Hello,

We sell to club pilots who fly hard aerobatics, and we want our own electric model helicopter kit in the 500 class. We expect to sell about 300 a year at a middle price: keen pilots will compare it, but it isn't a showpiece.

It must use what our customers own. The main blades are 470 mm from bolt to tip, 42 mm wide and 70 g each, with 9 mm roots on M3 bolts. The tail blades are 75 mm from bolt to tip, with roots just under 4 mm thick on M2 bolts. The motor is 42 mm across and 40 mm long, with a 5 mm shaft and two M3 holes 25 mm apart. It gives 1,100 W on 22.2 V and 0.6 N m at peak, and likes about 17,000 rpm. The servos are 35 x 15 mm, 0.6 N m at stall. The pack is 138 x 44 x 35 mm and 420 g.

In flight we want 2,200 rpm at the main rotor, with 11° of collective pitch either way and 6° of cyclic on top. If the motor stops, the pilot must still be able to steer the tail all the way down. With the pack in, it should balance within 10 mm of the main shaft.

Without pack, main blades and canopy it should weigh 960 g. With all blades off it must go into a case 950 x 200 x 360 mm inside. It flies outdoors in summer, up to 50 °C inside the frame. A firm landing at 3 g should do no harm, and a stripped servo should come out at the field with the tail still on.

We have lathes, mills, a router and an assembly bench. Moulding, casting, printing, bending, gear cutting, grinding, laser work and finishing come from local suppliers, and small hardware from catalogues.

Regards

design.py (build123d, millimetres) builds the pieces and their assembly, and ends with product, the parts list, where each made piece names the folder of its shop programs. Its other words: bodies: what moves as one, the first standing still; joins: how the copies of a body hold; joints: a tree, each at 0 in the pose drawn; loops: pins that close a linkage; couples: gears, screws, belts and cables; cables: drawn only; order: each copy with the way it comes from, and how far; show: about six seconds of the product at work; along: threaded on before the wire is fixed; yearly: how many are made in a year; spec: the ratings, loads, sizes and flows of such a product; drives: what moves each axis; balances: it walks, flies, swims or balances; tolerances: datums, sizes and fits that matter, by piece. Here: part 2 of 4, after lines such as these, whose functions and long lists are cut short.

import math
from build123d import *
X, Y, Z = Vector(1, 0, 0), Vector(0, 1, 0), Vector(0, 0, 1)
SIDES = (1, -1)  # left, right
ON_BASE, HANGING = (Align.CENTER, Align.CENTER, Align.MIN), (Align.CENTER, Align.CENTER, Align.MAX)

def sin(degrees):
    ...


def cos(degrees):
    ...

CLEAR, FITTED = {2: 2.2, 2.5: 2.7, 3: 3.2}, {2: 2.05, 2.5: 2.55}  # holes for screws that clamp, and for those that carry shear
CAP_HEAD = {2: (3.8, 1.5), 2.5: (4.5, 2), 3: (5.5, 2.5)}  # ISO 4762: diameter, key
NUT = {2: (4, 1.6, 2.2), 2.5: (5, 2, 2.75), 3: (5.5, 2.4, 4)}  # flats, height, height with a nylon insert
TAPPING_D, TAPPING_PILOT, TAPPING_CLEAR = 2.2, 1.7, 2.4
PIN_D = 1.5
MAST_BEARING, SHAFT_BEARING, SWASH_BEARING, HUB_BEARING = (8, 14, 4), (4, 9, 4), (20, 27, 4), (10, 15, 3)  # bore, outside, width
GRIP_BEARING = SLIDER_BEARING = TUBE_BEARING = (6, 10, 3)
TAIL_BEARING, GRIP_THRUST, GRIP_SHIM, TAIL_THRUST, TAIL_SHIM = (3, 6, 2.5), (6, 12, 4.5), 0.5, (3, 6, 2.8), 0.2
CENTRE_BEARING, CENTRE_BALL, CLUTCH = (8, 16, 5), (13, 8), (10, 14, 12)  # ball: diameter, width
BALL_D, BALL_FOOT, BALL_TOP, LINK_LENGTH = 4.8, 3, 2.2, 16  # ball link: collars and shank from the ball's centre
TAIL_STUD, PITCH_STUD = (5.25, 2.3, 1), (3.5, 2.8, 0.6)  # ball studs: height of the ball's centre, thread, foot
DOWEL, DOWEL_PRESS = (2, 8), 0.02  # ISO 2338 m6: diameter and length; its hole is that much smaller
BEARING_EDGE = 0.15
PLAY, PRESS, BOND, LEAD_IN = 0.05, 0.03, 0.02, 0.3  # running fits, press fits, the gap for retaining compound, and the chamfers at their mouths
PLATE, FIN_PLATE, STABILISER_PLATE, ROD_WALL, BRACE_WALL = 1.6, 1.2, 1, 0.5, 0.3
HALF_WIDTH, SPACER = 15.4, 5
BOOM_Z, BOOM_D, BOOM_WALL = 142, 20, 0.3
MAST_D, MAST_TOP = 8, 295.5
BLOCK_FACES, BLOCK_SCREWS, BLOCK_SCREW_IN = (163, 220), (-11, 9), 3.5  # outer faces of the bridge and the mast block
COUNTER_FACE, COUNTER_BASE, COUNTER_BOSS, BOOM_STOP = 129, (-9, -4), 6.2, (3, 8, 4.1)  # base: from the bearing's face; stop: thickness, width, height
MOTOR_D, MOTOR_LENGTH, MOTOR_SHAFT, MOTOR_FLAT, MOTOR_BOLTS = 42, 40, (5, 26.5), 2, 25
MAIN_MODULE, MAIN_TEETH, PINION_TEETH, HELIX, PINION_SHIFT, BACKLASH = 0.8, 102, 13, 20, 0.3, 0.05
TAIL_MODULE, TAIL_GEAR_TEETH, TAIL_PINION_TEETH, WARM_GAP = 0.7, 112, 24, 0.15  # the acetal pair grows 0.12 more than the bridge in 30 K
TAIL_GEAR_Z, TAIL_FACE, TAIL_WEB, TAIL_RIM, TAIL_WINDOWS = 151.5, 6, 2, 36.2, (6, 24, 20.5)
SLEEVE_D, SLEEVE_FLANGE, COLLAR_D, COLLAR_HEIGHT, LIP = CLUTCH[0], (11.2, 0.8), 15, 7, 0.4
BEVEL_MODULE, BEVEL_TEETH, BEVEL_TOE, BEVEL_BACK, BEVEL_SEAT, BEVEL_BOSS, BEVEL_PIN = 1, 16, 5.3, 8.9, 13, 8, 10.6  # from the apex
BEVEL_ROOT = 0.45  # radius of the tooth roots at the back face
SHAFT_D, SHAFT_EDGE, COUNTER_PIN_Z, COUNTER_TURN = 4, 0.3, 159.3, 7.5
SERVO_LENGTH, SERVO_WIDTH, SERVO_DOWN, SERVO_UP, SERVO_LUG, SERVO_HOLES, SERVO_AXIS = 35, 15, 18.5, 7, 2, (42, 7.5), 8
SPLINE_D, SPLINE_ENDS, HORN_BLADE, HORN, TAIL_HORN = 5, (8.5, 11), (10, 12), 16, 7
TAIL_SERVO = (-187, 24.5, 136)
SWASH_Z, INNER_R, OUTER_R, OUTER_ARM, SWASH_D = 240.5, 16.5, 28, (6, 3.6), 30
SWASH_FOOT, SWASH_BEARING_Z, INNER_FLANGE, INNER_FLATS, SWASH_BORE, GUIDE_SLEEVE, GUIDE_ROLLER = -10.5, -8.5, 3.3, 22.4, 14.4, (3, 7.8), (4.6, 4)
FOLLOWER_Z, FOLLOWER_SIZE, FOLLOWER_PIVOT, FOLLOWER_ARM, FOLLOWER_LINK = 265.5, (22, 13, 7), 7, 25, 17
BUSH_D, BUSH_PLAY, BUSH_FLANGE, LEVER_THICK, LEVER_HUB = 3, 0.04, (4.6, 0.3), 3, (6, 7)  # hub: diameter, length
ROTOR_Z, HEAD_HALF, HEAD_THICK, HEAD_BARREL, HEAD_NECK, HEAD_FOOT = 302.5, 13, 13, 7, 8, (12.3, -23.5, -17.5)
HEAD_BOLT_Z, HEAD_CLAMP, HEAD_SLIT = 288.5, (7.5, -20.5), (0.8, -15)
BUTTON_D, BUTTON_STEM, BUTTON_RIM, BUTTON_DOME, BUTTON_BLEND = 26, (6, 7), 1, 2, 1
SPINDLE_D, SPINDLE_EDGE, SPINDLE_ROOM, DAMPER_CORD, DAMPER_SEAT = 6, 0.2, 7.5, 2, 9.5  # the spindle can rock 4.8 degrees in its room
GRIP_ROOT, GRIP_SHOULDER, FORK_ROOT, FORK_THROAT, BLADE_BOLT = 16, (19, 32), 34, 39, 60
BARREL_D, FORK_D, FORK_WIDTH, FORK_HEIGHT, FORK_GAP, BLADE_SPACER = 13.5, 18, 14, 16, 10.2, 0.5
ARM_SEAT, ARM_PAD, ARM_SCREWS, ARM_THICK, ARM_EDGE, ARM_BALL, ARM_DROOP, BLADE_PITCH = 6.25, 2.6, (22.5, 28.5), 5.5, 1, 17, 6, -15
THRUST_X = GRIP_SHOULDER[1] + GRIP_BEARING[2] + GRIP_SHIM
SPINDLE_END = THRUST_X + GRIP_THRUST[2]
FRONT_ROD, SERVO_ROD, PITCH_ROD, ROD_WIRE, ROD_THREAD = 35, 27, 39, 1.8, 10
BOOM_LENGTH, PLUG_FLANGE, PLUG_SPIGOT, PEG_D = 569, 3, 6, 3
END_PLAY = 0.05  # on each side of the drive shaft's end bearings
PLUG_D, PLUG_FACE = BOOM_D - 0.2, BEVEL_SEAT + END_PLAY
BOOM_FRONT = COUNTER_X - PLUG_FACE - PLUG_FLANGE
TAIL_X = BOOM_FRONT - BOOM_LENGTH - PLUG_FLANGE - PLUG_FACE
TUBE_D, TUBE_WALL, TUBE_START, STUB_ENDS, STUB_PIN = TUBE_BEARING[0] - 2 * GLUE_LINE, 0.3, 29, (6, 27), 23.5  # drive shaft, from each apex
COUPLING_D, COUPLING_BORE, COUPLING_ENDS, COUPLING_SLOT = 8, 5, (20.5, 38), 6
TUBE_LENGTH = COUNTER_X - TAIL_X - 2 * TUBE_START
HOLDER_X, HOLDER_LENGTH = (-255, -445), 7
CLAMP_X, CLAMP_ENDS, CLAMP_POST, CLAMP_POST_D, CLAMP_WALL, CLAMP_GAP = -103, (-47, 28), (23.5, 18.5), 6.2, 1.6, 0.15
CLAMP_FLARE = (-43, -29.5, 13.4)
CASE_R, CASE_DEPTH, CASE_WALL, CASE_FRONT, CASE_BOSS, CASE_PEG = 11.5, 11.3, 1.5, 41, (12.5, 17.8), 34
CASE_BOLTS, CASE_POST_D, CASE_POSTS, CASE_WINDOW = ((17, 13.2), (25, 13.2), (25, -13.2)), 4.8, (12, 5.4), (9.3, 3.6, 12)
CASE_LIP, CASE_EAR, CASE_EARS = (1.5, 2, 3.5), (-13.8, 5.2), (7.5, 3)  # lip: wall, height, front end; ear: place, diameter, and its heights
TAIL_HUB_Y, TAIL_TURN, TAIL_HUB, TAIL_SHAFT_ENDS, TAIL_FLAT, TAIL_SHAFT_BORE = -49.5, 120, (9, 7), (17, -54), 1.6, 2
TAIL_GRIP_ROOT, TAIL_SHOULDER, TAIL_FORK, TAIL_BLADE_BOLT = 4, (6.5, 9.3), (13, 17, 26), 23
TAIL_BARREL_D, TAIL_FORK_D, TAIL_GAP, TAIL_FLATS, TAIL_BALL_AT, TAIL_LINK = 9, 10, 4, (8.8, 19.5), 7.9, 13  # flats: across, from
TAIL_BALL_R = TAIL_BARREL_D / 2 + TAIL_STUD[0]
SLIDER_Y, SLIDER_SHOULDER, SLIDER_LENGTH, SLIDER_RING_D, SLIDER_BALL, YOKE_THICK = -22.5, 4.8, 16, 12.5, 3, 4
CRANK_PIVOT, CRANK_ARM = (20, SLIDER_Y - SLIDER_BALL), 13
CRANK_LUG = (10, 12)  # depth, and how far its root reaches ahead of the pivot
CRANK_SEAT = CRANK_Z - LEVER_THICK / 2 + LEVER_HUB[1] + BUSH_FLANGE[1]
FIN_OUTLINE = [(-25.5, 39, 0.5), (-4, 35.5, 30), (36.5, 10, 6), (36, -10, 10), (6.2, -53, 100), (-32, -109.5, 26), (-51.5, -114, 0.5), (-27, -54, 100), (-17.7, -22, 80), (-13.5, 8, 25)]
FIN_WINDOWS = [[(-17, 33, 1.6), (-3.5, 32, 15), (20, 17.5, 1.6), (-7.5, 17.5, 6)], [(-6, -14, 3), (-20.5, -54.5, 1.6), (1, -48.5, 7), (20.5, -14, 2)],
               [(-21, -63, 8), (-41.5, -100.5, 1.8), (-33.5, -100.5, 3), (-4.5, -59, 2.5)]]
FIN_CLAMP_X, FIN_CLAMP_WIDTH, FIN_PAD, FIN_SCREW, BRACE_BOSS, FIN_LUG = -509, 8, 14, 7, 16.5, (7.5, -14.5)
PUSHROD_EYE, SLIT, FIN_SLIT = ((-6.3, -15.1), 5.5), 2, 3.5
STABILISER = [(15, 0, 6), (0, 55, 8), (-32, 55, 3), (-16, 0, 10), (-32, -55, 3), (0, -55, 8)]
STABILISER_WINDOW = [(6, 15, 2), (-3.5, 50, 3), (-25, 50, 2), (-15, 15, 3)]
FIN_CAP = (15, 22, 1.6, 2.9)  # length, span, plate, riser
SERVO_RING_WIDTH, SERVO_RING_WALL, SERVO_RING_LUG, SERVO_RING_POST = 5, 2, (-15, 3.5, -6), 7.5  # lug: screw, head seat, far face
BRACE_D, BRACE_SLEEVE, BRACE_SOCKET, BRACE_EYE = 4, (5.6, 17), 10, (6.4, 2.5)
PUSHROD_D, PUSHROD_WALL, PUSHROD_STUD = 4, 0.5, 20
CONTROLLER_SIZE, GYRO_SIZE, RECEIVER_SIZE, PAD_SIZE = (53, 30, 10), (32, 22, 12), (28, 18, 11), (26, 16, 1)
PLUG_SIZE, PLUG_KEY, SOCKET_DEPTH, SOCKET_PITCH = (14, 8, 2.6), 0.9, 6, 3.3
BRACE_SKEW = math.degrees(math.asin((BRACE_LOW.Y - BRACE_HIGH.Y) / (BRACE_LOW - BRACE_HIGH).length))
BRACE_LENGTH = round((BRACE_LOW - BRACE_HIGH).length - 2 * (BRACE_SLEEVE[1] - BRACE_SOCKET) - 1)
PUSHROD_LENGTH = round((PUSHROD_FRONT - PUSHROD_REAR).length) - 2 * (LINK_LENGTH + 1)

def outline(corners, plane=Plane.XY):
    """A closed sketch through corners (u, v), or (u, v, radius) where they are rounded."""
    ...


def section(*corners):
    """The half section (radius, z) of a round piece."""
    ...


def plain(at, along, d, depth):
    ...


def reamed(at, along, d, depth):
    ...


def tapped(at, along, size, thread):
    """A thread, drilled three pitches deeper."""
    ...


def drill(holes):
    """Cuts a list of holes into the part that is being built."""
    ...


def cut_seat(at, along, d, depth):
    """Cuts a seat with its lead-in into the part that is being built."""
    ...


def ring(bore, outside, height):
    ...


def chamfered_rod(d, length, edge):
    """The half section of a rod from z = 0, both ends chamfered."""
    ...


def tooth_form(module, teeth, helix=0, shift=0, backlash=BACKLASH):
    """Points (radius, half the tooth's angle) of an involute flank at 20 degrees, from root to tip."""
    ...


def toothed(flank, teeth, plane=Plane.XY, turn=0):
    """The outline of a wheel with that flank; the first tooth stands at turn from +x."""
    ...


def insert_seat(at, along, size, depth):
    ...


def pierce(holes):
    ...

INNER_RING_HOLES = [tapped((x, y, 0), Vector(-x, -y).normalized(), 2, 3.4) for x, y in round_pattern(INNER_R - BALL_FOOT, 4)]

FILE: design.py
def inner_ring_section():
    spigot, seat, flange, shoulder = (SWASH_BEARING[0] - BOND) / 2, (CENTRE_BEARING[1] - PRESS) / 2, INNER_R - BALL_FOOT, SWASH_BEARING_Z + SWASH_BEARING[2]
    return section((spigot - 1.2, SWASH_BEARING_Z), (spigot - LEAD_IN, SWASH_BEARING_Z), (spigot, SWASH_BEARING_Z + LEAD_IN), (spigot, shoulder), (spigot + 1, shoulder),
                   (spigot + 1, -INNER_FLANGE), (flange, -INNER_FLANGE), (flange, INNER_FLANGE), (SWASH_BORE / 2, INNER_FLANGE), (SWASH_BORE / 2, CENTRE_BEARING[2] / 2),
                   (seat, CENTRE_BEARING[2] / 2), (seat, -CENTRE_BEARING[2] / 2), (spigot - 1.2, shoulder))


def make_swash_inner_ring():
    """The ring that turns, with a ball on each corner of its square flange."""
    with BuildPart() as inner:
        revolve(inner_ring_section(), Axis.Z)
        Box(INNER_FLATS, INNER_FLATS, SWASH_D, rotation=(0, 0, 45), mode=Mode.INTERSECT)
        drill(INNER_RING_HOLES)
    return inner.part


def make_guide_sleeve():
    """Clamped on the screw of the front ball."""
    return ring(2.05, *GUIDE_SLEEVE)


def make_guide_roller():
    """Rolls in the guide's slot, and shifts along its sleeve as the swashplate tilts"""
    return ring(GUIDE_SLEEVE[0] + 2 * PLAY, *GUIDE_ROLLER)


FOLLOWER_HOLES = ([tapped((-side * FOLLOWER_PIVOT, side * FOLLOWER_SIZE[1] / 2, 0), Y * -side, 2, FOLLOWER_SIZE[1] + 1) for side in SIDES]
                  + [tapped((0, FOLLOWER_SIZE[1] / 2, 0), -Y, 3, 4.2)])


def make_follower_base():
    with BuildPart() as base:
        with BuildSketch():
            RectangleRounded(*FOLLOWER_SIZE[:2], 1.5)
        extrude(amount=FOLLOWER_SIZE[2] / 2, both=True)
        Hole(MAST_D / 2 + 0.01)
        drill(FOLLOWER_HOLES)
    return base.part


FOLLOWER_REACH = (FOLLOWER_SIZE[1] - LEVER_HUB[1]) / 2 + LEVER_THICK
FOLLOWER_ARM_HOLES = [tapped((FOLLOWER_ARM, 0, FOLLOWER_REACH), -Z, 2, FOLLOWER_REACH + 1)]


def lever(ends):
    """A tapered lever between two round ends (centre, radius)."""
    (a, ra), (b, rb) = [(Vector(centre), r) for centre, r in ends]
    lean = math.degrees(math.acos((ra - rb) / (b - a).length))
    left, right = ((b - a).normalized().rotate(Axis.Z, hand * lean) for hand in SIDES)
    with BuildSketch() as sketch:
        with BuildLine():
            Line(a + left * ra, b + left * rb)
            ThreePointArc(b + left * rb, b + (b - a).normalized() * rb, b + right * rb)
            Line(b + right * rb, a + right * ra)
            ThreePointArc(a + right * ra, a - (b - a).normalized() * ra, a + left * ra)
        make_face()
    return sketch.sketch


def make_follower_arm():
    """Its outer face is z = 0; the long hub stands out from it, and the boss reaches in to the link."""
    with BuildPart() as arm:
        extrude(lever([((0, 0), 3.8), ((FOLLOWER_ARM, 0), 2.6)]), LEVER_THICK)
        Cylinder(LEVER_HUB[0] / 2, LEVER_HUB[1] - LEVER_THICK, align=HANGING)
        with Locations((FOLLOWER_ARM, 0)):
            Cylinder(2.6, FOLLOWER_REACH, align=ON_BASE)
        Hole(BUSH_D / 2)
        drill(FOLLOWER_ARM_HOLES)
    return arm.part


PIVOT_BUSH, LEVER_BUSH = (BUSH_FLANGE[1] + hub + 2 * PLAY for hub in (LEVER_THICK, LEVER_HUB[1]))


def bush(length):
    """Clamped by its screw, so that a lever turns freely on it"""
    (flange, lip), bore, journal = BUSH_FLANGE, FITTED[2] / 2, (BUSH_D - BUSH_PLAY) / 2
    with BuildPart() as part:
        revolve(section((bore, 0), (flange / 2, 0), (flange / 2, lip), (journal, lip), (journal, length - 0.15), (journal - 0.15, length), (bore, length)), Axis.Z)
    return part.part


def make_pivot_bush():
    return bush(PIVOT_BUSH)


def make_lever_bush():
    return bush(LEVER_BUSH)


HEAD_HOLES = ([reamed((0, 0, HEAD_FOOT[1]), Z, MAST_D + 0.02, MAST_TOP - ROTOR_Z - HEAD_FOOT[1] + 0.5), plain((-HEAD_HALF, 0, 0), X, SPINDLE_ROOM, 2 * HEAD_HALF + 2),
               tapped((0, 0, HEAD_BARREL), -Z, 3, 4.5), plain((0, -HEAD_THICK / 2, HEAD_BOLT_Z - ROTOR_Z), Y, FITTED[2.5], HEAD_THICK + 1)]
              + [hole for side in SIDES for hole in (plain((side * HEAD_CLAMP[0], side * HEAD_THICK / 2, HEAD_CLAMP[1]), Y * -side, CLEAR[2], HEAD_THICK / 2),
                                                     tapped((side * HEAD_CLAMP[0], -side * HEAD_THICK / 2, HEAD_CLAMP[1]), Y * side, 2, HEAD_THICK / 2 + 0.3))])


def make_head_hub():
    """Its origin is the middle of the spindle. A cross bolt drives it, and two screws close its slit foot on the mast."""
    flare, bottom, step = HEAD_FOOT
    half = [(flare, bottom), (flare, step), (HEAD_NECK, step + 1.5, 4), (HEAD_NECK, -HEAD_BARREL - 1, 3.2), (HEAD_HALF, -HEAD_BARREL + 1), (HEAD_HALF, HEAD_BARREL)]
    with BuildPart() as hub:
        extrude(outline(half + [(-c[0], *c[1:]) for c in half[::-1]], Plane.XZ), HEAD_THICK / 2, both=True)
        with Locations((0, 0, HEAD_SLIT[1])):
            Box(4 * flare, HEAD_SLIT[0], -bottom, align=HANGING, mode=Mode.SUBTRACT)
        for side in SIDES:
            cut_seat((side * HEAD_HALF, 0, 0), X * -side, DAMPER_SEAT, 2 * DAMPER_CORD)
        drill(HEAD_HOLES)
    return hub.part


BUTTON_HOLES = [tapped((0, 0, 0), Z, 3, 5.8)]
BUTTON_STUD = 8, 4.8  # length, and how much of it stands in the button


def make_head_button():
    """Its stem is blended at both ends, and screws onto a steel stud in the hub."""
    (stem, height), foot = BUTTON_STEM, BUTTON_STEM[0] / 2 + BUTTON_BLEND
    with BuildPart() as button:
        with BuildSketch(Plane.XZ) as half:
            with BuildLine():
                rim = Polyline((0, height + BUTTON_RIM + BUTTON_DOME), (0, 0), (foot + 0.1, 0), (foot + 0.1, LEAD_IN), (stem / 2, LEAD_IN), (stem / 2, height),
                               (BUTTON_D / 2, height), (BUTTON_D / 2, height + BUTTON_RIM))
                TangentArc(rim @ 0, rim @ 1, tangent=X)
            make_face()
            fillet([v for v in half.vertices() if abs(v.X - stem / 2) < 0.01], BUTTON_BLEND)
        revolve(axis=Axis.Z)
        drill(BUTTON_HOLES)
    return button.part


SPINDLE_HOLES = [{**tapped((0, 0, z), along, 3, 9), "depth": 26} for z, along in ((0, Z), (2 * SPINDLE_END, -Z))]  # drilled deep to lighten it


def make_spindle():
    """Floats in the dampers, and carries both grips"""
    with BuildPart() as spindle:
        revolve(chamfered_rod(SPINDLE_D, 2 * SPINDLE_END, SPINDLE_EDGE), Axis.Z)
        drill(SPINDLE_HOLES)
    return spindle.part


def make_damper_spacer():
    """Between the dampers and the inner ring of the grip's first bearing."""
    bore, length = (SPINDLE_D + PLAY) / 2, GRIP_ROOT - HEAD_HALF
    with BuildPart() as spacer:
        revolve(section((bore, 0), (4.2, 0), (4.2, length - 0.6), (3.65, length - 0.6), (3.65, length), (bore, length)), Axis.Z)
    return spacer.part


GRIP_TIP = BLADE_BOLT + FORK_WIDTH / 2
GRIP_SEAT, GRIP_BORE, THRUST_ROOM, THRUST_STEP = (GRIP_BEARING[1] + BOND) / 2, 8.5, GRIP_THRUST[1] / 2 + 0.05, THRUST_X - 0.2
GRIP_SECTION = [(GRIP_SEAT, GRIP_ROOT + LEAD_IN), (GRIP_SEAT + LEAD_IN, GRIP_ROOT), (BARREL_D / 2, GRIP_ROOT, 1.2), (BARREL_D / 2, FORK_ROOT, 0.6), (FORK_D / 2, FORK_ROOT, 1.5),
                (FORK_D / 2, GRIP_TIP - 3), (FORK_D / 2 - 2, GRIP_TIP + 0.5), (THRUST_ROOM, GRIP_TIP + 0.5), (THRUST_ROOM, THRUST_STEP), (GRIP_SEAT + LEAD_IN, THRUST_STEP),
                (GRIP_SEAT, THRUST_STEP - LEAD_IN), (GRIP_SEAT, GRIP_SHOULDER[1]), (GRIP_BORE / 2, GRIP_SHOULDER[1]), (GRIP_BORE / 2, GRIP_SHOULDER[0]), (GRIP_SEAT, GRIP_SHOULDER[0])]
ARM_MIDDLE = sum(ARM_SCREWS) / 2
GRIP_HOLES = [tapped(((ARM_MIDDLE - z) * sin(ARM_DROOP), -ARM_SEAT, ARM_MIDDLE + (z - ARM_MIDDLE) * cos(ARM_DROOP)), Y, 2, 3.6) for z in ARM_SCREWS]


def make_blade_grip():
    """z runs outward from the mast; the blade bolt lies along x, the leading edge at -y. The thrust bearing, in the root of the fork, takes the blade's 1.05 kN."""
    with BuildPart() as grip:
        revolve(section(*GRIP_SECTION), Axis.Z)
        with BuildSketch(Plane.YZ):
            SlotCenterPoint((0, 0), (0, BLADE_BOLT), FORK_WIDTH)
            with Locations((0, BLADE_BOLT)):
                Circle(CLEAR[3] / 2, mode=Mode.SUBTRACT)
        extrude(amount=FORK_HEIGHT / 2, both=True, mode=Mode.INTERSECT)
        with BuildSketch(Plane.XZ):
            SlotCenterPoint((0, GRIP_TIP), (0, FORK_THROAT + FORK_GAP / 2), FORK_GAP)
        extrude(amount=FORK_D, both=True, mode=Mode.SUBTRACT)
        with Locations((0, -ARM_SEAT, FORK_ROOT - 2)):  # seat for the arm
            Box(BARREL_D, 2, FORK_ROOT, align=(Align.CENTER, Align.MAX, Align.MAX), mode=Mode.SUBTRACT)
        drill(GRIP_HOLES)
    return grip.part


GRIP_ARM_HOLES = ([plain((x, -ARM_SEAT - ARM_PAD, 0), Y, FITTED[2], ARM_PAD + 1) for x in ARM_SCREWS] + [tapped((0, PITCH_STUD[0] - ARM_BALL, 0), Y, 2, 4.5)])


def make_grip_arm():
    """Sweeps from the grip's barrel to the ball beside the hub, with rounded edges; x runs outward from the mast."""
    seat, pad, ball, end = -ARM_SEAT, -ARM_SEAT - ARM_PAD, PITCH_STUD[0] - ARM_BALL, FORK_ROOT - 2.4
    with BuildPart() as arm:
        extrude(outline([(end, seat), (18.5, seat, 5), (11, ball + 3.2, 14), (-3.2, ball + 3.2, 1.5), (-3.2, ball, 1.2), (11.5, ball, 18), (18.5, pad, 8), (end, pad, 1.2)]), ARM_THICK / 2, both=True)
        fillet([edge for level in (0, -1) for edge in arm.edges().group_by(Axis.Z)[level]], ARM_EDGE)
        drill(GRIP_ARM_HOLES)
    return arm.part


def make_blade_spacer():
    """White sheet on the inner face of each tine; its origin is the blade bolt."""
    with BuildPart() as spacer:
        with BuildSketch():
            Circle(FORK_WIDTH / 2 - 0.3)
            Rectangle(BLADE_BOLT - FORK_THROAT - FORK_GAP / 2, FORK_WIDTH - 0.6, align=(Align.MAX, Align.CENTER))
        extrude(amount=BLADE_SPACER)
        Hole(CLEAR[3] / 2)
    return spacer.part


def threaded_rod(length):
    """Wire with M2 rolled on both ends."""
    with BuildPart() as rod:
        Cylinder(ROD_WIRE / 2, length, align=ON_BASE)
        with Locations((0, 0, 0), (0, 0, length - ROD_THREAD)):
            Cylinder(1, ROD_THREAD, align=ON_BASE)
    return rod.part


def make_front_rod():
    return threaded_rod(FRONT_ROD)


def make_servo_rod():
    return threaded_rod(SERVO_ROD)


def make_pitch_rod():
    return threaded_rod(PITCH_ROD)


PUSHROD_HOLES = [plain((0, 0, z), along, BUSH_D + PLAY, LEVER_BUSH + 1) for z, along in ((0, Z), (PUSHROD_LENGTH, -Z))]


def make_pushrod():
    """From the tail servo to the bellcrank, with a lever bush and a stud bonded into each end; stiff enough for the servo's stall"""
    with BuildPart() as rod:
        add(ring(PUSHROD_D - 2 * PUSHROD_WALL, PUSHROD_D, PUSHROD_LENGTH))
        drill(PUSHROD_HOLES)
    return rod.part


# ---------------------------------------------------------------- tail drive

def cross_pin_hole(z, d):
    return plain((d / 2, 0, z), -X, PIN_D, d + 1)


COUNTER_FOOT = COUNTER_FACE - SHAFT_BEARING[2] - 0.5
COUNTER_LENGTH = BLOCK_FACES[0] - COUNTER_FACE + 2 * SHAFT_BEARING[2] + 1
COUNTERSHAFT_HOLES = [cross_pin_hole(z - COUNTER_FOOT, SHAFT_D) for z in (BOOM_Z - BEVEL_PIN, COUNTER_PIN_Z)]


def make_countershaft():
    """Upright, with the tail pinion above and a bevel gear below"""
    with BuildPart() as shaft:
        revolve(chamfered_rod(SHAFT_D, COUNTER_LENGTH, SHAFT_EDGE), Axis.Z)
        drill(COUNTERSHAFT_HOLES)
    return shaft.part


TAIL_PINION_HOLES = [cross_pin_hole(COUNTER_PIN_Z - TAIL_GEAR_Z, BEVEL_BOSS)]


def make_tail_pinion():
    """Runs on the tail drive gear, pinned to the countershaft"""
    top = BLOCK_FACES[0] - TAIL_GEAR_Z
    with BuildPart() as pinion:
        extrude(toothed(tooth_form(TAIL_MODULE, TAIL_PINION_TEETH), TAIL_PINION_TEETH), TAIL_FACE)
        Cylinder(BEVEL_BOSS / 2, top - LIP, align=ON_BASE)
        Cylinder(2.7, top, align=ON_BASE)
        Hole(SHAFT_D / 2 + 0.01)
        drill(TAIL_PINION_HOLES)
    return pinion.part


BEVEL_HOLES = [cross_pin_hole(BEVEL_PIN, BEVEL_BOSS), {**reamed((0, 0, BEVEL_SEAT), -Z, SHAFT_D + 0.02, BEVEL_SEAT - 3), "countersink": SHAFT_D + 2 * LEAD_IN}]


def bevel_teeth(z):
    """The teeth at z from the apex: those of the spur wheel on the back cone, drawn toward the apex, with rounded roots."""
    pitch = BEVEL_MODULE * BEVEL_TEETH / 2
    flank = [(r * cos(45), angle / cos(45)) for r, angle in tooth_form(BEVEL_MODULE, BEVEL_TEETH / cos(45), backlash=2 * BACKLASH)]
    teeth = toothed([(r * z / (2 * pitch - r), angle) for r, angle in flank], BEVEL_TEETH, Plane.XY.offset(z))
    return teeth.fillet_2d(BEVEL_ROOT * z / BEVEL_BACK, teeth.vertices().sort_by_distance((0, 0, z))[:2 * BEVEL_TEETH])


def make_bevel_gear(holes=BEVEL_HOLES):
    """A mitre gear with its apex at the origin."""
    tip, toe = BEVEL_MODULE * (BEVEL_TEETH / 2 + cos(45)), BEVEL_TOE
    with BuildPart() as gear:
        loft([bevel_teeth(toe - 1), bevel_teeth(BEVEL_BACK)], ruled=True)
        revolve(section((0, toe + 0.8), (toe - 0.8, toe + 0.8), (toe + 1, toe - 1), (tip - 0.1, toe - 1), (tip, BEVEL_BACK), (0, BEVEL_BACK)), Axis.Z, mode=Mode.INTERSECT)
        revolve(section((0, BEVEL_BACK), (BEVEL_BOSS / 2 + 0.07, BEVEL_BACK), (BEVEL_BOSS / 2, BEVEL_SEAT - LIP), (2.75, BEVEL_SEAT - LIP), (2.7, BEVEL_SEAT), (0, BEVEL_SEAT)), Axis.Z)
        drill(holes)
    return gear.part


STUB_HOLES = [cross_pin_hole(BEVEL_PIN - STUB_ENDS[0], SHAFT_D), reamed((COUPLING_BORE / 2, 0, STUB_PIN - STUB_ENDS[0]), -X, DOWEL[0] - DOWEL_PRESS, COUPLING_BORE + 1)]
STUB_SHOULDER = PLUG_FACE + SHAFT_BEARING[2] + END_PLAY - STUB_ENDS[0]


def make_drive_stub():
    """Stays in the boom plug's bearing with its bevel gear; its dowel drives in the slot of a coupling"""
    journal, spigot, length = SHAFT_D / 2, (COUPLING_BORE - PLAY) / 2, STUB_ENDS[1] - STUB_ENDS[0]
    with BuildPart() as stub:
        revolve(section((0, 0), (journal - 0.3, 0), (journal, 0.3), (journal, STUB_SHOULDER), (spigot, STUB_SHOULDER), (spigot, length - 0.3), (spigot - 0.3, length), (0, length)), Axis.Z)
        drill(STUB_HOLES)
    return stub.part


def make_drive_coupling():
    """Bonded on each end of the drive tube. It slides on the stub by 2 mm either way, which takes up the sawn lengths of boom and tube"""
    length = COUPLING_ENDS[1] - COUPLING_ENDS[0]
    with BuildPart() as coupling:
        add(ring(COUPLING_BORE, COUPLING_D, length))
        cut_seat((0, 0, 0), Z, COUPLING_BORE, LEAD_IN + 1)
        cut_seat((0, 0, length), -Z, TUBE_D + PLAY, COUPLING_ENDS[1] - TUBE_START)
        Box(2 * COUPLING_D, DOWEL[0] + PLAY, COUPLING_SLOT, align=ON_BASE, mode=Mode.SUBTRACT)
    return coupling.part


def make_drive_tube():
    """Runs through the boom"""
    return ring(TUBE_D - 2 * TUBE_WALL, TUBE_D, TUBE_LENGTH)


def make_bearing_holder():
    """Rubber round a bearing in the boom, with a lip on each side of it"""
    seat, width, outside, end = TUBE_BEARING[1] / 2 - 0.1, TUBE_BEARING[2] / 2, BOOM_D / 2 - BOOM_WALL + 0.1, HOLDER_LENGTH / 2
    half = [(seat, width), (seat - 0.6, width), (seat - 0.6, end), (outside - 1, end), (outside, end - 2)]
    with BuildPart() as holder:
        revolve(section(*half, *[(r, -z) for r, z in half[::-1]]), Axis.Z)
    return holder.part


def make_boom_plug():
    """Carries the drive shaft's bearing in each end of the boom"""
    outside, width = SHAFT_BEARING[1:]
    spigot, end = BOOM_D / 2 - BOOM_WALL + 0.045, PLUG_FLANGE + PLUG_SPIGOT
    with BuildPart() as plug:
        revolve(section((PLUG_D / 2, 0), (PLUG_D / 2, PLUG_FLANGE), (spigot, PLUG_FLANGE), (spigot, end - 0.5), (spigot - 0.5, end), (spigot - 2, end),
                        (spigot - 2, width + 1.5), (3.5, width + 1.5), (3.5, 0)), Axis.Z)
        cut_seat((0, 0, 0), Z, outside - 2 * PRESS, width)
    return plug.part


BOOM_HOLES = [plain((0, side * BOOM_D / 2, BOOM_FRONT - x), Y * -side, PEG_D + 0.1, 3) for x in (CLAMP_X, TAIL_X + CASE_PEG) for side in SIDES]


def make_boom():
    """z runs aft; the pegs of the clamp and the tail case enter its cross holes."""
    with BuildPart() as boom:
        add(ring(BOOM_D - 2 * BOOM_WALL, BOOM_D, BOOM_LENGTH))
        drill(BOOM_HOLES)
    return boom.part


def boom_peg(x):
    """A peg that reaches through the boom's wall, from a half shell that lies above z = 0."""
    with Locations((x, 0, BOOM_D / 2 - 1.5)):
        Cone(PEG_D / 2 - 0.1, PEG_D / 2, 2.5, align=ON_BASE)

def make_boom_clamp():
    """One of two equal halves: x runs along the boom, z out to the plate."""
    (rear, front), bore, outside = CLAMP_ENDS, BOOM_D / 2, BOOM_D / 2 + CLAMP_WALL
    start, end, flare = CLAMP_FLARE
    with BuildPart() as clamp:
        revolve(outline([(rear, 0), (front, 0), (front, outside), (end + 4, outside), (end, flare), (start, outside), (rear, outside)]), Axis.X)
        for hand in SIDES:  # flanges out to the posts
            with BuildSketch():
                with Locations((hand * CLAMP_POST[0], 0)):
                    SlotCenterToCenter(2 * CLAMP_POST[1], CLAMP_POST_D + 1.6, rotation=90)
            extrude(amount=2.4)
            with GridLocations(0, 2 * CLAMP_POST[1], 1, 2):
                with Locations((hand * CLAMP_POST[0], 0)):
                    Cone(CLAMP_POST_D / 2 + 0.2, CLAMP_POST_D / 2 - 0.1, HALF_WIDTH, align=ON_BASE)
                    Cone(CLEAR[2.5] / 2 + 0.2, CLEAR[2.5] / 2, HALF_WIDTH, align=ON_BASE, mode=Mode.SUBTRACT)
        extrude(outline([(rear, CLAMP_GAP), (front, CLAMP_GAP), (front - 0.3, HALF_WIDTH + 1), (rear + 0.3, HALF_WIDTH + 1)], Plane.XZ), 30, both=True, mode=Mode.INTERSECT)
        Cylinder(bore, 4 * front, rotation=(0, 90, 0), mode=Mode.SUBTRACT)
        boom_peg(0)
    return clamp.part


def tail_case(side):
    """The gear box, sleeve and posts of the left (1) or right (-1) half. z runs out along the tail shaft, x forward; y is up in the right half and down in the left.
    The left half's lip, concentric with its bearing, enters the right half and lines the two bearings up."""
    (boss, top), (lip, lip_height, lip_end), (ear, ear_d) = CASE_BOSS, CASE_LIP, CASE_EAR
    bolts = [(x, -side * z) for x, z in CASE_BOLTS]
    with BuildPart() as case:
        extrude(outline([(-CASE_R, -CASE_R, CASE_R - 0.1), (BEVEL_SEAT + 1, -CASE_R), (BEVEL_SEAT + 1, CASE_R), (-CASE_R, CASE_R, CASE_R - 0.1)]), CASE_DEPTH)
        fillet(case.edges().group_by(Axis.Z)[-1].sort_by(Axis.X)[:-1], 2)
        Cylinder(boss / 2, top, align=ON_BASE)
        with BuildSketch(Plane.YZ.offset(BEVEL_SEAT - 1)):
            Circle(BOOM_D / 2 + CLAMP_WALL)
        extrude(amount=CASE_FRONT - BEVEL_SEAT + 1)
        with Locations(*bolts):
            Cylinder(CASE_POST_D / 2, CASE_POSTS[side < 0], align=ON_BASE)
        with BuildSketch():  # a screw behind the gears keeps the joint shut
            SlotCenterPoint((-CASE_R, 0), (ear, 0), ear_d)
        extrude(amount=CASE_EARS[side < 0])
        if side < 0:  # lug for the bellcrank
            x, end, (depth, root) = CRANK_PIVOT[0], 3 - CRANK_PIVOT[1], CRANK_LUG
            extrude(outline([(x - 3, 2), (x + root, 2), (x + 3, end, 2.8), (x - 3, end, 2.8)], Plane.XZ.offset(-CRANK_SEAT)), -depth)
        split(bisect_by=Plane.XY)
        with Locations((BEVEL_SEAT + 1, 0, 0)):  # the halves meet round the gears, and gape along the boom to clamp it
            Box(CASE_FRONT, 2 * BOOM_D, 2 * CLAMP_GAP, align=(Align.MIN, Align.CENTER, Align.CENTER), mode=Mode.SUBTRACT)
        room = CASE_R - CASE_WALL
        if side > 0:
            with BuildSketch():
                Circle(room - BOND)
                with Locations((lip_end, 0)):
                    Rectangle(2 * room, 2 * room, align=(Align.MAX, Align.CENTER), mode=Mode.INTERSECT)
            extrude(amount=-lip_height)
        else:
            cut_seat((0, 0, 0), Z, 2 * room, lip_height)
        with BuildSketch(Plane.XY.offset(CASE_DEPTH - CASE_WALL)):
            Circle(room - lip * (side > 0))
            with Locations((lip_end + 0.5, 0)):
                Rectangle(BEVEL_SEAT - lip_end - 2, 2 * room, align=(Align.MIN, Align.CENTER))
        extrude(amount=-CASE_DEPTH - lip_height, mode=Mode.SUBTRACT)
        drill([plain((lip_end + 0.5, 0, 0), X, BOOM_D - 2, BEVEL_SEAT), plain((BEVEL_SEAT - 0.5, 0, 0), X, BOOM_D, CASE_FRONT)])
        cut_seat((0, 0, CASE_DEPTH - CASE_WALL), Z, SHAFT_BEARING[1] + BOND, BEVEL_SEAT + SHAFT_BEARING[2] - CASE_DEPTH + CASE_WALL)
        pierce({SHAFT_BEARING[1] - 2: [(0, 0)], CLEAR[2]: bolts, TAPPING_PILOT if side > 0 else TAPPING_CLEAR: [(ear, 0)]})
        with BuildSketch():
            with Locations((CASE_WINDOW[0], 0)):
                RectangleRounded(*CASE_WINDOW[1:], 1)
        extrude(amount=top, mode=Mode.SUBTRACT)
        boom_peg(CASE_PEG)
        drill(TAIL_CASE_HOLES * (side < 0))
    return case.part


TAIL_CASE_HOLES = [insert_seat((CRANK_PIVOT[0], CRANK_SEAT, -CRANK_PIVOT[1]), Y, 2, 6)]


def make_tail_case_left():
    return tail_case(1)


def make_tail_case_right():
    return tail_case(-1)


TAIL_SHAFT_LENGTH = TAIL_SHAFT_ENDS[0] - TAIL_SHAFT_ENDS[1]
TAIL_FLAT_AT, TAIL_FLAT_LENGTH = TAIL_SHAFT_ENDS[0] - TAIL_HUB_Y, 4
TAIL_SHAFT_HOLES = [cross_pin_hole(TAIL_SHAFT_ENDS[0] + BEVEL_PIN, SHAFT_D)]


def make_tail_shaft():
    """z runs toward the hub, whose set screw bears on the flat."""
    with BuildPart() as shaft:
        revolve(chamfered_rod(SHAFT_D, TAIL_SHAFT_LENGTH, SHAFT_EDGE), Axis.Z)
        Hole(TAIL_SHAFT_BORE / 2)
        with Locations((TAIL_FLAT, 0, TAIL_FLAT_AT)):
            Box(SHAFT_D, SHAFT_D, TAIL_FLAT_LENGTH, align=(Align.MIN, Align.CENTER, Align.CENTER), mode=Mode.SUBTRACT)
        drill(TAIL_SHAFT_HOLES)
    return shaft.part


TAIL_SPACER_LENGTH = BEVEL_SEAT + BEVEL_TOE + 0.8 - END_PLAY


def make_tail_spacer():
    """Between the bevel gear and the far bearing"""
    return ring(SHAFT_D + PLAY, 5.4, TAIL_SPACER_LENGTH)


TAIL_THRUST_AT = TAIL_SHOULDER[1] + TAIL_BEARING[2] + TAIL_SHIM
TAIL_STUB_END = TAIL_THRUST_AT + TAIL_THRUST[2]
TAIL_HUB_HOLES = [reamed((0, -TAIL_HUB[0] / 2, 0), Y, SHAFT_D + 0.02, TAIL_HUB[0] + 2), tapped((TAIL_HUB[0] / 2, 0, 0), -X, 2.5, 3.4)]
TAIL_HUB_ENDS = [tapped((0, 0, hand * TAIL_STUB_END), Z * -hand, 2, 6) for hand in SIDES]

TAIL_HUB_HALF = [(TAIL_HUB[0] / 2, TAIL_HUB[1] / 2 - 0.3), (TAIL_HUB[0] / 2 - 0.3, TAIL_HUB[1] / 2), (1.95, TAIL_HUB[1] / 2), (1.95, TAIL_GRIP_ROOT),
                 (TAIL_BEARING[0] / 2, TAIL_GRIP_ROOT), (TAIL_BEARING[0] / 2, TAIL_STUB_END - 0.1), (TAIL_BEARING[0] / 2 - 0.1, TAIL_STUB_END), (0, TAIL_STUB_END)]
TAIL_HUB_SECTION = TAIL_HUB_HALF + [(r, -z) for r, z in TAIL_HUB_HALF[::-1]]


def make_tail_hub():
    """Two stub axles along z; the shaft passes along y."""
    with BuildPart() as hub:
        revolve(section(*TAIL_HUB_SECTION), Axis.Z)
        drill(TAIL_HUB_HOLES + TAIL_HUB_ENDS)
    return hub.part


TAIL_SEAT, TAIL_BORE = (TAIL_BEARING[1] + BOND) / 2, 4.5
TAIL_GRIP_SECTION = [(TAIL_SEAT, TAIL_GRIP_ROOT + LEAD_IN), (TAIL_SEAT + LEAD_IN, TAIL_GRIP_ROOT), (TAIL_BARREL_D / 2 - 0.8, TAIL_GRIP_ROOT), (TAIL_BARREL_D / 2, TAIL_GRIP_ROOT + 0.8),
                     (TAIL_BARREL_D / 2, TAIL_FORK[0] - 0.5), (TAIL_FORK_D / 2, TAIL_FORK[0]), (TAIL_FORK_D / 2, TAIL_FORK[2] - 1), (TAIL_FORK_D / 2 - 1, TAIL_FORK[2]),
                     (TAIL_SEAT + 0.2, TAIL_FORK[2]), (TAIL_SEAT + 0.2, TAIL_STUB_END - 0.5), (TAIL_SEAT, TAIL_STUB_END - 1), (TAIL_SEAT, TAIL_SHOULDER[1]), (TAIL_BORE / 2, TAIL_SHOULDER[1]),
                     (TAIL_BORE / 2, TAIL_SHOULDER[0]), (TAIL_SEAT, TAIL_SHOULDER[0])]
TAIL_GRIP_HOLES = [tapped((TAIL_BARREL_D / 2, 0, TAIL_BALL_AT), -X, 2, 3.4), plain((0, -TAIL_FORK_D / 2, TAIL_BLADE_BOLT), Y, FITTED[2], TAIL_FORK_D + 1)]


def make_tail_grip():
    """z runs outward from the shaft; the ball stands on the trailing side, +x. The retaining screw's head lies below the floor of the blade's slot."""
    with BuildPart() as grip:
        revolve(section(*TAIL_GRIP_SECTION), Axis.Z)
        with Locations((0, 0, TAIL_FORK[1])):
            Box(2 * TAIL_FORK_D, TAIL_GAP, TAIL_FORK[2], align=ON_BASE, mode=Mode.SUBTRACT)
        with Locations(*[(0, side * (TAIL_FLATS[0] / 2 + 1), TAIL_FLATS[1]) for side in SIDES]):  # for the blade bolt and its nut
            Box(TAIL_FORK_D, 2, TAIL_FORK[2], align=ON_BASE, mode=Mode.SUBTRACT)
        drill(TAIL_GRIP_HOLES)
    return grip.part


def make_slider_sleeve():
    """Slides on the oiled tail shaft and turns with it, long enough not to cock under its one ball; z runs toward the hub."""
    bore, seat = (SHAFT_D + PLAY) / 2, SLIDER_BEARING[0] / 2
    with BuildPart() as sleeve:
        revolve(section((bore, 0), (seat + 0.5, 0), (seat + 0.5, SLIDER_SHOULDER), (seat, SLIDER_SHOULDER), (seat, SLIDER_LENGTH - 0.2), (seat - 0.2, SLIDER_LENGTH), (bore, SLIDER_LENGTH)), Axis.Z)
    return sleeve.part


SLIDER_RING_HOLES = [tapped((SLIDER_RING_D / 2, 0, SLIDER_BALL), -X, 2, 3.2)]


def make_slider_ring():
    end = SLIDER_SHOULDER + SLIDER_BEARING[2]
    with BuildPart() as slider:
        revolve(section((3.8, 0.7), (SLIDER_RING_D / 2, 0.7), (SLIDER_RING_D / 2, end), (3.8, end)), Axis.Z)
        cut_seat((0, 0, end), -Z, SLIDER_BEARING[1] + BOND, SLIDER_BEARING[2])
        drill(SLIDER_RING_HOLES)
    return slider.part


YOKE_LUG = TAIL_BALL_AT - LEVER_THICK / 2 - BUSH_FLANGE[1]
YOKE_HOLES = [tapped((hand * TAIL_BALL_R, hand * YOKE_LUG, YOKE_THICK / 2), Y * -hand, 2, 6.8) for hand in SIDES]


def make_slider_yoke():
    """Bonded on the sleeve; a link hangs on each of its two lugs."""
    half = [(0, -5, 4), (5.5, -2, 3), (TAIL_BALL_R + 2.3, 2.4, 1), (TAIL_BALL_R + 2.3, YOKE_LUG, 0.3), (TAIL_BALL_R - 2.6, YOKE_LUG, 0.5), (5, 4.6, 4)]
    with BuildPart() as yoke:
        extrude(outline(half + [(-x, -y, r) for x, y, r in half]), YOKE_THICK)
        Cylinder(SLIDER_BEARING[0] / 2 + 0.6, SLIDER_LENGTH - YOKE_THICK - SLIDER_SHOULDER - SLIDER_BEARING[2], align=HANGING)
        Hole((SLIDER_BEARING[0] + BOND) / 2)
        drill(YOKE_HOLES)
    return yoke.part


CRANK_HOLES = [tapped((0, CRANK_ARM, LEVER_THICK), -Z, 2, LEVER_THICK + 1)]


def make_bellcrank():
    """The cup at -x takes the slider's ball; the pushrod's ball hangs under the short arm, and the long hub keeps it from rocking the crank."""
    with BuildPart() as crank:
        extrude(lever([((0, 0), 3.2), ((-CRANK_PIVOT[0], 0), 1.6)]), LEVER_THICK)
        extrude(lever([((0, 0), 3.2), ((0, CRANK_ARM), 2.3)]), LEVER_THICK)
        with Locations((-CRANK_PIVOT[0], 0)):
            Cylinder(BALL_D / 2 + 1.1, LEVER_THICK, align=ON_BASE)
        fillet([e for e in crank.edges().filter_by(Axis.Z) if e.center().X < -CRANK_PIVOT[0] / 2 or min(-e.center().X, e.center().Y) > 2], 2)
        Cylinder(LEVER_HUB[0] / 2, LEVER_HUB[1], align=ON_BASE)
        pierce({BUSH_D: [(0, 0)], BALL_D + PLAY: [(-CRANK_PIVOT[0], 0)]})
        drill(CRANK_HOLES)
    return crank.part


# ---------------------------------------------------------------- fins and braces

FIN_HOLES = {CLEAR[2]: CASE_BOLTS}
STABILISER_HOLES = {CLEAR[2]: [(0, side * FIN_SCREW) for side in SIDES]}


def make_vertical_fin():
    """Its origin is the tail shaft."""
    with BuildPart() as fin:
        extrude(outline(FIN_OUTLINE), FIN_PLATE)
        for window in FIN_WINDOWS:
            extrude(outline(window), FIN_PLATE, mode=Mode.SUBTRACT)
        pierce({**FIN_HOLES, CASE_BOSS[0] + 0.5: [(0, 0)]})
    return fin.part


def make_horizontal_fin():
    """Swept back."""
    with BuildPart() as fin:
        extrude(outline(STABILISER), STABILISER_PLATE)
        for side in SIDES:
            extrude(outline([(x, side * y, r) for x, y, r in STABILISER_WINDOW][::side]), STABILISER_PLATE, mode=Mode.SUBTRACT)
        pierce(STABILISER_HOLES)
    return fin.part


def make_fin_cap():
    length, span, plate, riser = FIN_CAP
    with BuildPart() as cap:
        with BuildSketch():
            RectangleRounded(FIN_CLAMP_WIDTH - 1, span - 2, 2)
        extrude(amount=riser)
        with BuildSketch(Plane.XY.offset(riser)):
            RectangleRounded(length, span, 4)
        extrude(amount=plate)
        pierce(STABILISER_HOLES)
    return cap.part


FIN_CLAMP_HOLES = ([insert_seat((side * FIN_SCREW, FIN_PAD, FIN_CLAMP_WIDTH / 2), -Y, 2, 5.2) for side in SIDES]
                   + [insert_seat((side * BRACE_BOSS, 0, FIN_CLAMP_WIDTH / 2), X * -side, 2.5, BRACE_BOSS - BOOM_D / 2 + 1) for side in SIDES]
                   + [plain((*FIN_LUG, FIN_CLAMP_WIDTH / 2), -X, TAPPING_CLEAR, FIN_LUG[0] - FIN_SLIT), plain((*FIN_LUG, FIN_CLAMP_WIDTH / 2), -X, TAPPING_PILOT, 12)])


def make_fin_clamp():
    """A slit ring seen from the front: pad for the fin, bosses for the braces, and the pushrod's eye below."""
    (eye_y, eye_z), eye_d = PUSHROD_EYE
    side = [(BRACE_BOSS, -3.5), (BRACE_BOSS, 3.5), (FIN_SCREW + 4, 4.5, 2), (FIN_SCREW + 3.4, FIN_PAD, 1)]
    with BuildPart() as clamp:
        extrude(outline([(FIN_LUG[0], eye_z - 4.4, 1), (FIN_LUG[0], -10, 2), (12, -3.8, 1.6), *side, *[(-c[0], *c[1:]) for c in side[::-1]], (-12, -3.8, 1.6),
                         (eye_y - 4.4, eye_z - 4.4, 4)]), FIN_CLAMP_WIDTH)
        cut_seat((0, 0, FIN_CLAMP_WIDTH), -Z, BOOM_D, FIN_CLAMP_WIDTH)
        pierce({eye_d: [(eye_y, eye_z)]})
        with Locations((FIN_SLIT, 0, 0)):
            Box(SLIT, 2 * BOOM_D, 2 * FIN_CLAMP_WIDTH + 2, align=(Align.CENTER, Align.MAX, Align.CENTER), mode=Mode.SUBTRACT)
        drill(FIN_CLAMP_HOLES)
    return clamp.part


SERVO_RING_SEAT = TAIL_SERVO[1] - SERVO_LUG
SERVO_RING_HOLES = ([plain((SERVO_RING_SEAT, TAIL_SERVO[2] - BOOM_Z + hand * SERVO_HOLES[1] / 2, SERVO_RING_WIDTH / 2), -X, TAPPING_PILOT, SERVO_RING_POST + 1) for hand in SIDES]
                    + [plain((SERVO_RING_LUG[0], SERVO_RING_LUG[1], SERVO_RING_WIDTH / 2), -Y, TAPPING_CLEAR, SERVO_RING_LUG[1]),
                       plain((SERVO_RING_LUG[0], SERVO_RING_LUG[2], SERVO_RING_WIDTH / 2), Y, TAPPING_PILOT, -SERVO_RING_LUG[2])])


def make_servo_ring():
    """A slit ring seen from the front, with a post for a lug of the tail servo; the pushrod's link passes under its neck."""
    screw, seat, far = SERVO_RING_LUG
    height = SERVO_HOLES[1] + 5
    top = TAIL_SERVO[2] - BOOM_Z + height / 2
    with BuildPart() as clamp:
        with BuildSketch() as plan:
            Circle(BOOM_D / 2 + SERVO_RING_WALL)
            with Locations((SERVO_RING_SEAT, top)):
                Rectangle(SERVO_RING_SEAT, SERVO_RING_POST, align=Align.MAX)
                Rectangle(SERVO_RING_POST, height, align=Align.MAX)
            with Locations((0, seat)):
                Rectangle(2.5 - screw, seat - far, align=Align.MAX)
            fillet(plan.vertices().sort_by_distance((SERVO_RING_SEAT - SERVO_RING_POST, top - SERVO_RING_POST))[0], 1.6)
            fillet([v for v in plan.vertices() if abs(math.hypot(v.X, v.Y) - BOOM_D / 2 - SERVO_RING_WALL) < 0.01], 1.6)
            Rectangle(BOOM_D, SLIT, align=(Align.MAX, Align.CENTER), mode=Mode.SUBTRACT)
        extrude(amount=SERVO_RING_WIDTH)
        cut_seat((0, 0, 0), Z, BOOM_D, SERVO_RING_WIDTH)
        drill(SERVO_RING_HOLES)
    return clamp.part


def make_brace():
    return ring(BRACE_D - 2 * BRACE_WALL, BRACE_D, BRACE_LENGTH)


BRACE_EYE_AXIS = Vector(cos(BRACE_SKEW), 0, sin(BRACE_SKEW))
BRACE_END_HOLES = [plain(BRACE_EYE_AXIS * 3, -BRACE_EYE_AXIS, CLEAR[2.5], 7)]
BRACE_END_SOCKET = plain((0, 0, BRACE_SLEEVE[1]), -Z, BRACE_D + 0.1, BRACE_SOCKET)
BRACE_END_SECTION = [(0, -BRACE_EYE[0] / 2), (BRACE_EYE[0] / 2, -BRACE_EYE[0] / 2, BRACE_EYE[0] / 2 - 0.2), (BRACE_EYE[0] / 2, 3.5), (BRACE_SLEEVE[0] / 2, 7),
                     (BRACE_SLEEVE[0] / 2, BRACE_SLEEVE[1]), (0, BRACE_SLEEVE[1])]
BRACE_FLAT = 6


def make_brace_end():
    """The eye lies at the origin; its flats are turned by the angle at which the braces spread."""
    with BuildPart() as end:
        revolve(section(*BRACE_END_SECTION), Axis.Z)
        for hand in SIDES:
            with Locations(Plane(BRACE_EYE_AXIS * hand * BRACE_EYE[1] / 2, x_dir=Y, z_dir=BRACE_EYE_AXIS * hand)):
                Box(10, 2 * BRACE_FLAT, 4, align=ON_BASE, mode=Mode.SUBTRACT)
        drill(BRACE_END_HOLES + [BRACE_END_SOCKET])
    return end.part


def make_foam_pad():
    """Double-sided foam tape"""
    with BuildPart() as pad:
        with BuildSketch():
            RectangleRounded(*PAD_SIZE[:2], 2)
        extrude(amount=PAD_SIZE[2])
    return pad.part


# ---------------------------------------------------------------- bought parts

def hexagon_socket(z, key, depth):
    with BuildSketch(Plane.XY.offset(z)) as socket:
        RegularPolygon(key / 2, 6, major_radius=False)
    extrude(socket.sketch, -depth, mode=Mode.SUBTRACT)


def make_cap_screw(d, length):
    head, key = CAP_HEAD[d]
    with BuildPart() as screw:
        revolve(section((0, -length), (0.38 * d, -length), (d / 2, 0.12 * d - length), (d / 2, 0), (head / 2, 0), (head / 2, 0.9 * d), (0.45 * head, d), (0, d)), Axis.Z)
        hexagon_socket(d, key, 0.55 * d)
    return screw.part


def make_tapping_screw(length):
    with BuildPart() as screw:
        revolve(section((0, -length), (0.2, -length), (TAPPING_D / 2, 1.76 - length), (TAPPING_D / 2, 0), (2.1, 0), (2.1, 1.06), (1.4, 1.83), (0, 1.83)), Axis.Z)
        with Locations((0, 0, 1.83)):
            Box(2.2, 0.5, 2, mode=Mode.SUBTRACT)
            Box(0.5, 2.2, 2, mode=Mode.SUBTRACT)
    return screw.part


def make_set_screw(d, length):
    with BuildPart() as screw:
        revolve(section((0, -length), (0.38 * d, -length), (d / 2, 0.12 * d - length), (d / 2, 0), (0, 0)), Axis.Z)
        hexagon_socket(0, d / 2, 1.2)
    return screw.part


def make_threaded_stud():
    with BuildPart() as stud:
        Cylinder(1, PUSHROD_STUD, align=HANGING)
    return stud.part


def make_dowel():
    with BuildPart() as dowel:
        revolve(chamfered_rod(*DOWEL, 0.15), Axis.Z)
    return dowel.part


def make_nut(d, insert=False):
    flats, height, whole = NUT[d]
    with BuildPart() as nut:
        with BuildSketch():
            RegularPolygon(flats / 2, 6, major_radius=False)
        extrude(amount=height)
        if insert:
            with Locations((0, 0, height)):
                Cone(0.47 * flats, 0.4 * flats, whole - height, align=ON_BASE)
        Hole(d / 2)
    return nut.part


def make_insert(d, length):
    with BuildPart() as insert:
        Cylinder((d + 1) / 2, length, align=HANGING)
        Hole(d / 2)
    return insert.part


def make_spring_pin(length):
    with BuildPart() as pin:
        revolve(chamfered_rod(PIN_D, length, 0.15), Axis.Z)
        Hole(PIN_D / 2 - 0.3)
        Box(0.18, PIN_D, length, align=(Align.CENTER, Align.MAX, Align.MIN), mode=Mode.SUBTRACT)
    return pin.part


def race(size):
    return size[0] + 0.32 * (size[1] - size[0])


def make_inner_ring(size):
    """With a groove for the balls."""
    bore, outside, width, groove = size[0] / 2, race(size) / 2, size[2] / 2, race(size) / 2 - 0.2
    half = [(groove, 0.16 * size[2]), (outside, 0.16 * size[2]), (outside, width), (bore + BEARING_EDGE, width), (bore, width - BEARING_EDGE)]
    with BuildPart() as inner:
        revolve(section(*[(r, width + z) for r, z in half], *[(r, width - z) for r, z in half[::-1]]), Axis.Z)
    return inner.part


def make_outer_ring(size):
    """With its shields, which lie below the faces, and a rib for the row of balls."""
    inside, outside, width, balls = race(size) / 2 + 0.03, size[1] / 2, size[2] / 2, 0.16 * size[2] - 0.02
    rim = outside - 0.14 * (size[1] - size[0])
    half = [(inside - 0.2, balls), (inside, balls), (inside, width - 0.3), (rim, width - 0.3), (rim, width), (outside - BEARING_EDGE, width), (outside, width - BEARING_EDGE)]
    with BuildPart() as outer:
        revolve(section(*[(r, width + z) for r, z in half], *[(r, width - z) for r, z in half[::-1]]), Axis.Z)
    return outer.part


def make_housing_race(size):
    """The race of a thrust bearing that has the wider bore, with the balls in their cage."""
    bore, outside, width = size
    with BuildPart() as washer:
        add(ring(bore + 0.2, outside, 0.3 * width))
        with Locations((0, 0, 0.3 * width)):
            add(ring(bore + 0.6, outside - 0.8, 0.4 * width - 0.02))
    return washer.part


def make_shaft_race(size):
    bore, outside, width = size
    with BuildPart() as washer:
        with Locations((0, 0, 0.7 * width)):
            add(ring(bore, outside - 0.2, 0.3 * width))
    return washer.part


def make_clutch():
    """Drawn-cup roller clutch: the cup and its rollers. It is fitted to lock when the cup turns clockwise, seen from above."""
    bore, outside, length = CLUTCH
    with BuildPart() as clutch:
        add(ring(bore + 0.6, outside, length))
        with Locations((0, 0, 2)):
            with PolarLocations(bore / 2 + 0.76, 10):
                Cylinder(0.75, length - 4, align=ON_BASE)
    return clutch.part


def make_damper():
    with BuildPart() as damper:
        Torus((SPINDLE_D + DAMPER_CORD) / 2, DAMPER_CORD / 2)
    return damper.part


def make_centre_ball():
    """Plastic, with a bore of 8 E10 (8.025 to 8.083) that is made to slide on a shaft."""
    d, width = CENTRE_BALL
    with BuildPart() as ball:
        Sphere(d / 2)
        Cylinder(d, width, mode=Mode.INTERSECT)
        Hole((CENTRE_BEARING[0] + PLAY) / 2)
    return ball.part


def make_centre_race():
    with BuildPart() as seat:
        Cylinder(CENTRE_BEARING[1] / 2, CENTRE_BEARING[2])
        Sphere(CENTRE_BALL[0] / 2 + 0.02, mode=Mode.SUBTRACT)
    return seat.part


def make_link_ball():
    """Its longer collar, at -z, stands on the lever."""
    with BuildPart() as ball:
        Sphere(BALL_D / 2)
        with Locations((0, 0, -BALL_FOOT)):
            Cylinder(1.5, BALL_FOOT + BALL_TOP, align=ON_BASE)
        Hole(1.025)
    return ball.part


def make_ball_stud(height, length, foot):
    with BuildPart() as stud:
        Sphere(BALL_D / 2)
        revolve(section((0, 0), (0, -height - length), (1, -height - length), (1, -height), (1.6, -height), (1.6, foot - height), (0.9, 2 * foot - height), (0.9, 0)), Axis.Z)
    return stud.part


def make_ball_link():
    """The eye lies round the origin, the shank along x."""
    with BuildPart() as link:
        extrude(lever([((0, 0), 3.3), ((6, 0), 1.7)]), 1, both=True)
        revolve(outline([(4, 0), (LINK_LENGTH, 0), (LINK_LENGTH, 2.1), (7, 2.1), (4, 0.9)]), Axis.X)
        Sphere(BALL_D / 2 + 0.02, mode=Mode.SUBTRACT)
        drill([plain((LINK_LENGTH, 0, 0), -X, 2, ROD_THREAD - 0.5)])
    return link.part


def make_radius_link(length, width):
    """A ball's eye at the origin, and a hinge eye across it at x = length."""
    with BuildPart() as link:
        extrude(lever([((0, 0), 3.3), ((length - 2, 0), 1.2)]), 1, both=True)
        with Locations((length, 0, 0)):
            Cylinder(2.5, width, rotation=(90, 0, 0))
            Cylinder(BUSH_D / 2, width, rotation=(90, 0, 0), mode=Mode.SUBTRACT)
        Sphere(BALL_D / 2 + 0.02, mode=Mode.SUBTRACT)
    return link.part


def make_servo_case():
    """The lugs' underside is z = 0; the output stands at x = SERVO_AXIS."""
    with BuildPart() as case:
        with BuildSketch(Plane.XY.offset(-SERVO_DOWN)):
            RectangleRounded(SERVO_LENGTH, SERVO_WIDTH, 1.2)
        extrude(amount=SERVO_DOWN + SERVO_UP)
        with BuildSketch():
            RectangleRounded(SERVO_HOLES[0] + 5, SERVO_WIDTH, 1.5)
            with GridLocations(*SERVO_HOLES, 2, 2):
                Circle(TAPPING_CLEAR / 2, mode=Mode.SUBTRACT)
        extrude(amount=SERVO_LUG)
        for z in (4 - SERVO_DOWN, -4):  # seams
            with BuildSketch(Plane.XY.offset(z)):
                Rectangle(SERVO_LENGTH + 1, SERVO_WIDTH + 1)
                RectangleRounded(SERVO_LENGTH - 0.5, SERVO_WIDTH - 0.5, 1, mode=Mode.SUBTRACT)
            extrude(amount=0.3, mode=Mode.SUBTRACT)
        with Locations((SERVO_AXIS, 0, SERVO_UP)):
            Cylinder(4.5, SPLINE_ENDS[0] - SERVO_UP - 0.3, align=ON_BASE)
        drill([plain((SERVO_AXIS, 0, 2), Z, SPLINE_D + PLAY, SPLINE_ENDS[1])])
    return case.part


def make_servo_output():
    with BuildPart() as output:
        with Locations((0, 0, 2)):
            Cylinder(SPLINE_D / 2, SPLINE_ENDS[1] - 2, align=ON_BASE)
        drill([plain((0, 0, SPLINE_ENDS[1]), -Z, 2, 5.5)])
    return output.part


def make_horn(length):
    with BuildPart() as horn:
        extrude(Plane.XY.offset(HORN_BLADE[0]) * lever([((0, 0), 3.2), ((length, 0), 2.3)]), HORN_BLADE[1] - HORN_BLADE[0])
        with Locations((0, 0, SPLINE_ENDS[0])):
            Cylinder(3.5, HORN_BLADE[1] - SPLINE_ENDS[0], align=ON_BASE)
            Cylinder(SPLINE_D / 2, SPLINE_ENDS[1] - SPLINE_ENDS[0], align=ON_BASE, mode=Mode.SUBTRACT)
        pierce({2.05: [(0, 0), (length, 0)]})
    return horn.part


def make_motor_stator():
    """The can with its end bells; the mounting face is z = 0."""
    r = MOTOR_D / 2
    with BuildPart() as stator:
        revolve(section((0, -MOTOR_LENGTH), (r - 1.5, -MOTOR_LENGTH), (r, 1.5 - MOTOR_LENGTH), (r, 5 - MOTOR_LENGTH), (r - 0.4, 5.4 - MOTOR_LENGTH), (r, 5.8 - MOTOR_LENGTH), (r, -5.8),
                        (r - 0.4, -5.4), (r, -5), (r, -0.6), (r - 0.6, 0), (6, 0), (6, 1.5), (0, 1.5)), Axis.Z)
        drill([plain((0, 0, 2 - MOTOR_LENGTH), Z, MOTOR_SHAFT[0] + PLAY, MOTOR_LENGTH), plain((0, 0, 6 - MOTOR_LENGTH), Z, 23, MOTOR_LENGTH - 13)])
        drill([plain((0, hand * MOTOR_BOLTS / 2, 0), -Z, 3, 6) for hand in SIDES])
    return stator.part


def make_motor_rotor():
    d, length = MOTOR_SHAFT
    with BuildPart() as rotor:
        with Locations((0, 0, 2.2 - MOTOR_LENGTH)):
            Cylinder(d / 2, MOTOR_LENGTH - 2.2 + length, align=ON_BASE)
        with Locations((0, 0, 6.2 - MOTOR_LENGTH)):
            Cylinder(11, MOTOR_LENGTH - 13.4, align=ON_BASE)
        with Locations((MOTOR_FLAT, 0, 10)):
            Box(d, d, 8, align=(Align.MIN, Align.CENTER, Align.MIN), mode=Mode.SUBTRACT)
    return rotor.part


def make_controller():
    """In its clear sleeve: x runs up toward the motor leads, two capacitors stand out below."""
    length, width, thick = CONTROLLER_SIZE
    with BuildPart() as controller:
        Box(length, width, thick, align=(Align.MIN, Align.CENTER, Align.MIN))
        fillet(controller.edges(), 2.5)
        for x in (2.5, length - 2.5):  # the sleeve bulges over the board's ends
            with Locations((x, 0, thick / 2 + 0.35)):
                with BuildPart(mode=Mode.PRIVATE) as bead:
                    Box(4, width + 1.4, thick + 0.7)
                    fillet(bead.edges(), 1.9)
                add(bead.part)
        with Locations((length / 2, 0, thick)):  # heat plate
            Box(length - 14, width - 8, 0.8)
        with Locations(*[(-6, side * 4.6, 4.6) for side in SIDES]):
            Cylinder(4.2, 16, rotation=(0, 90, 0))
    return controller.part


def plug_body(less=0):
    """Two bevelled edges key a servo plug in its socket; x runs along its lead."""
    length, width, thick = PLUG_SIZE
    with BuildPart() as body:
        Box(length, width - less, thick - less)
        chamfer(body.edges().filter_by(Axis.X).group_by(Axis.Z)[-1], PLUG_KEY)
    return body.part
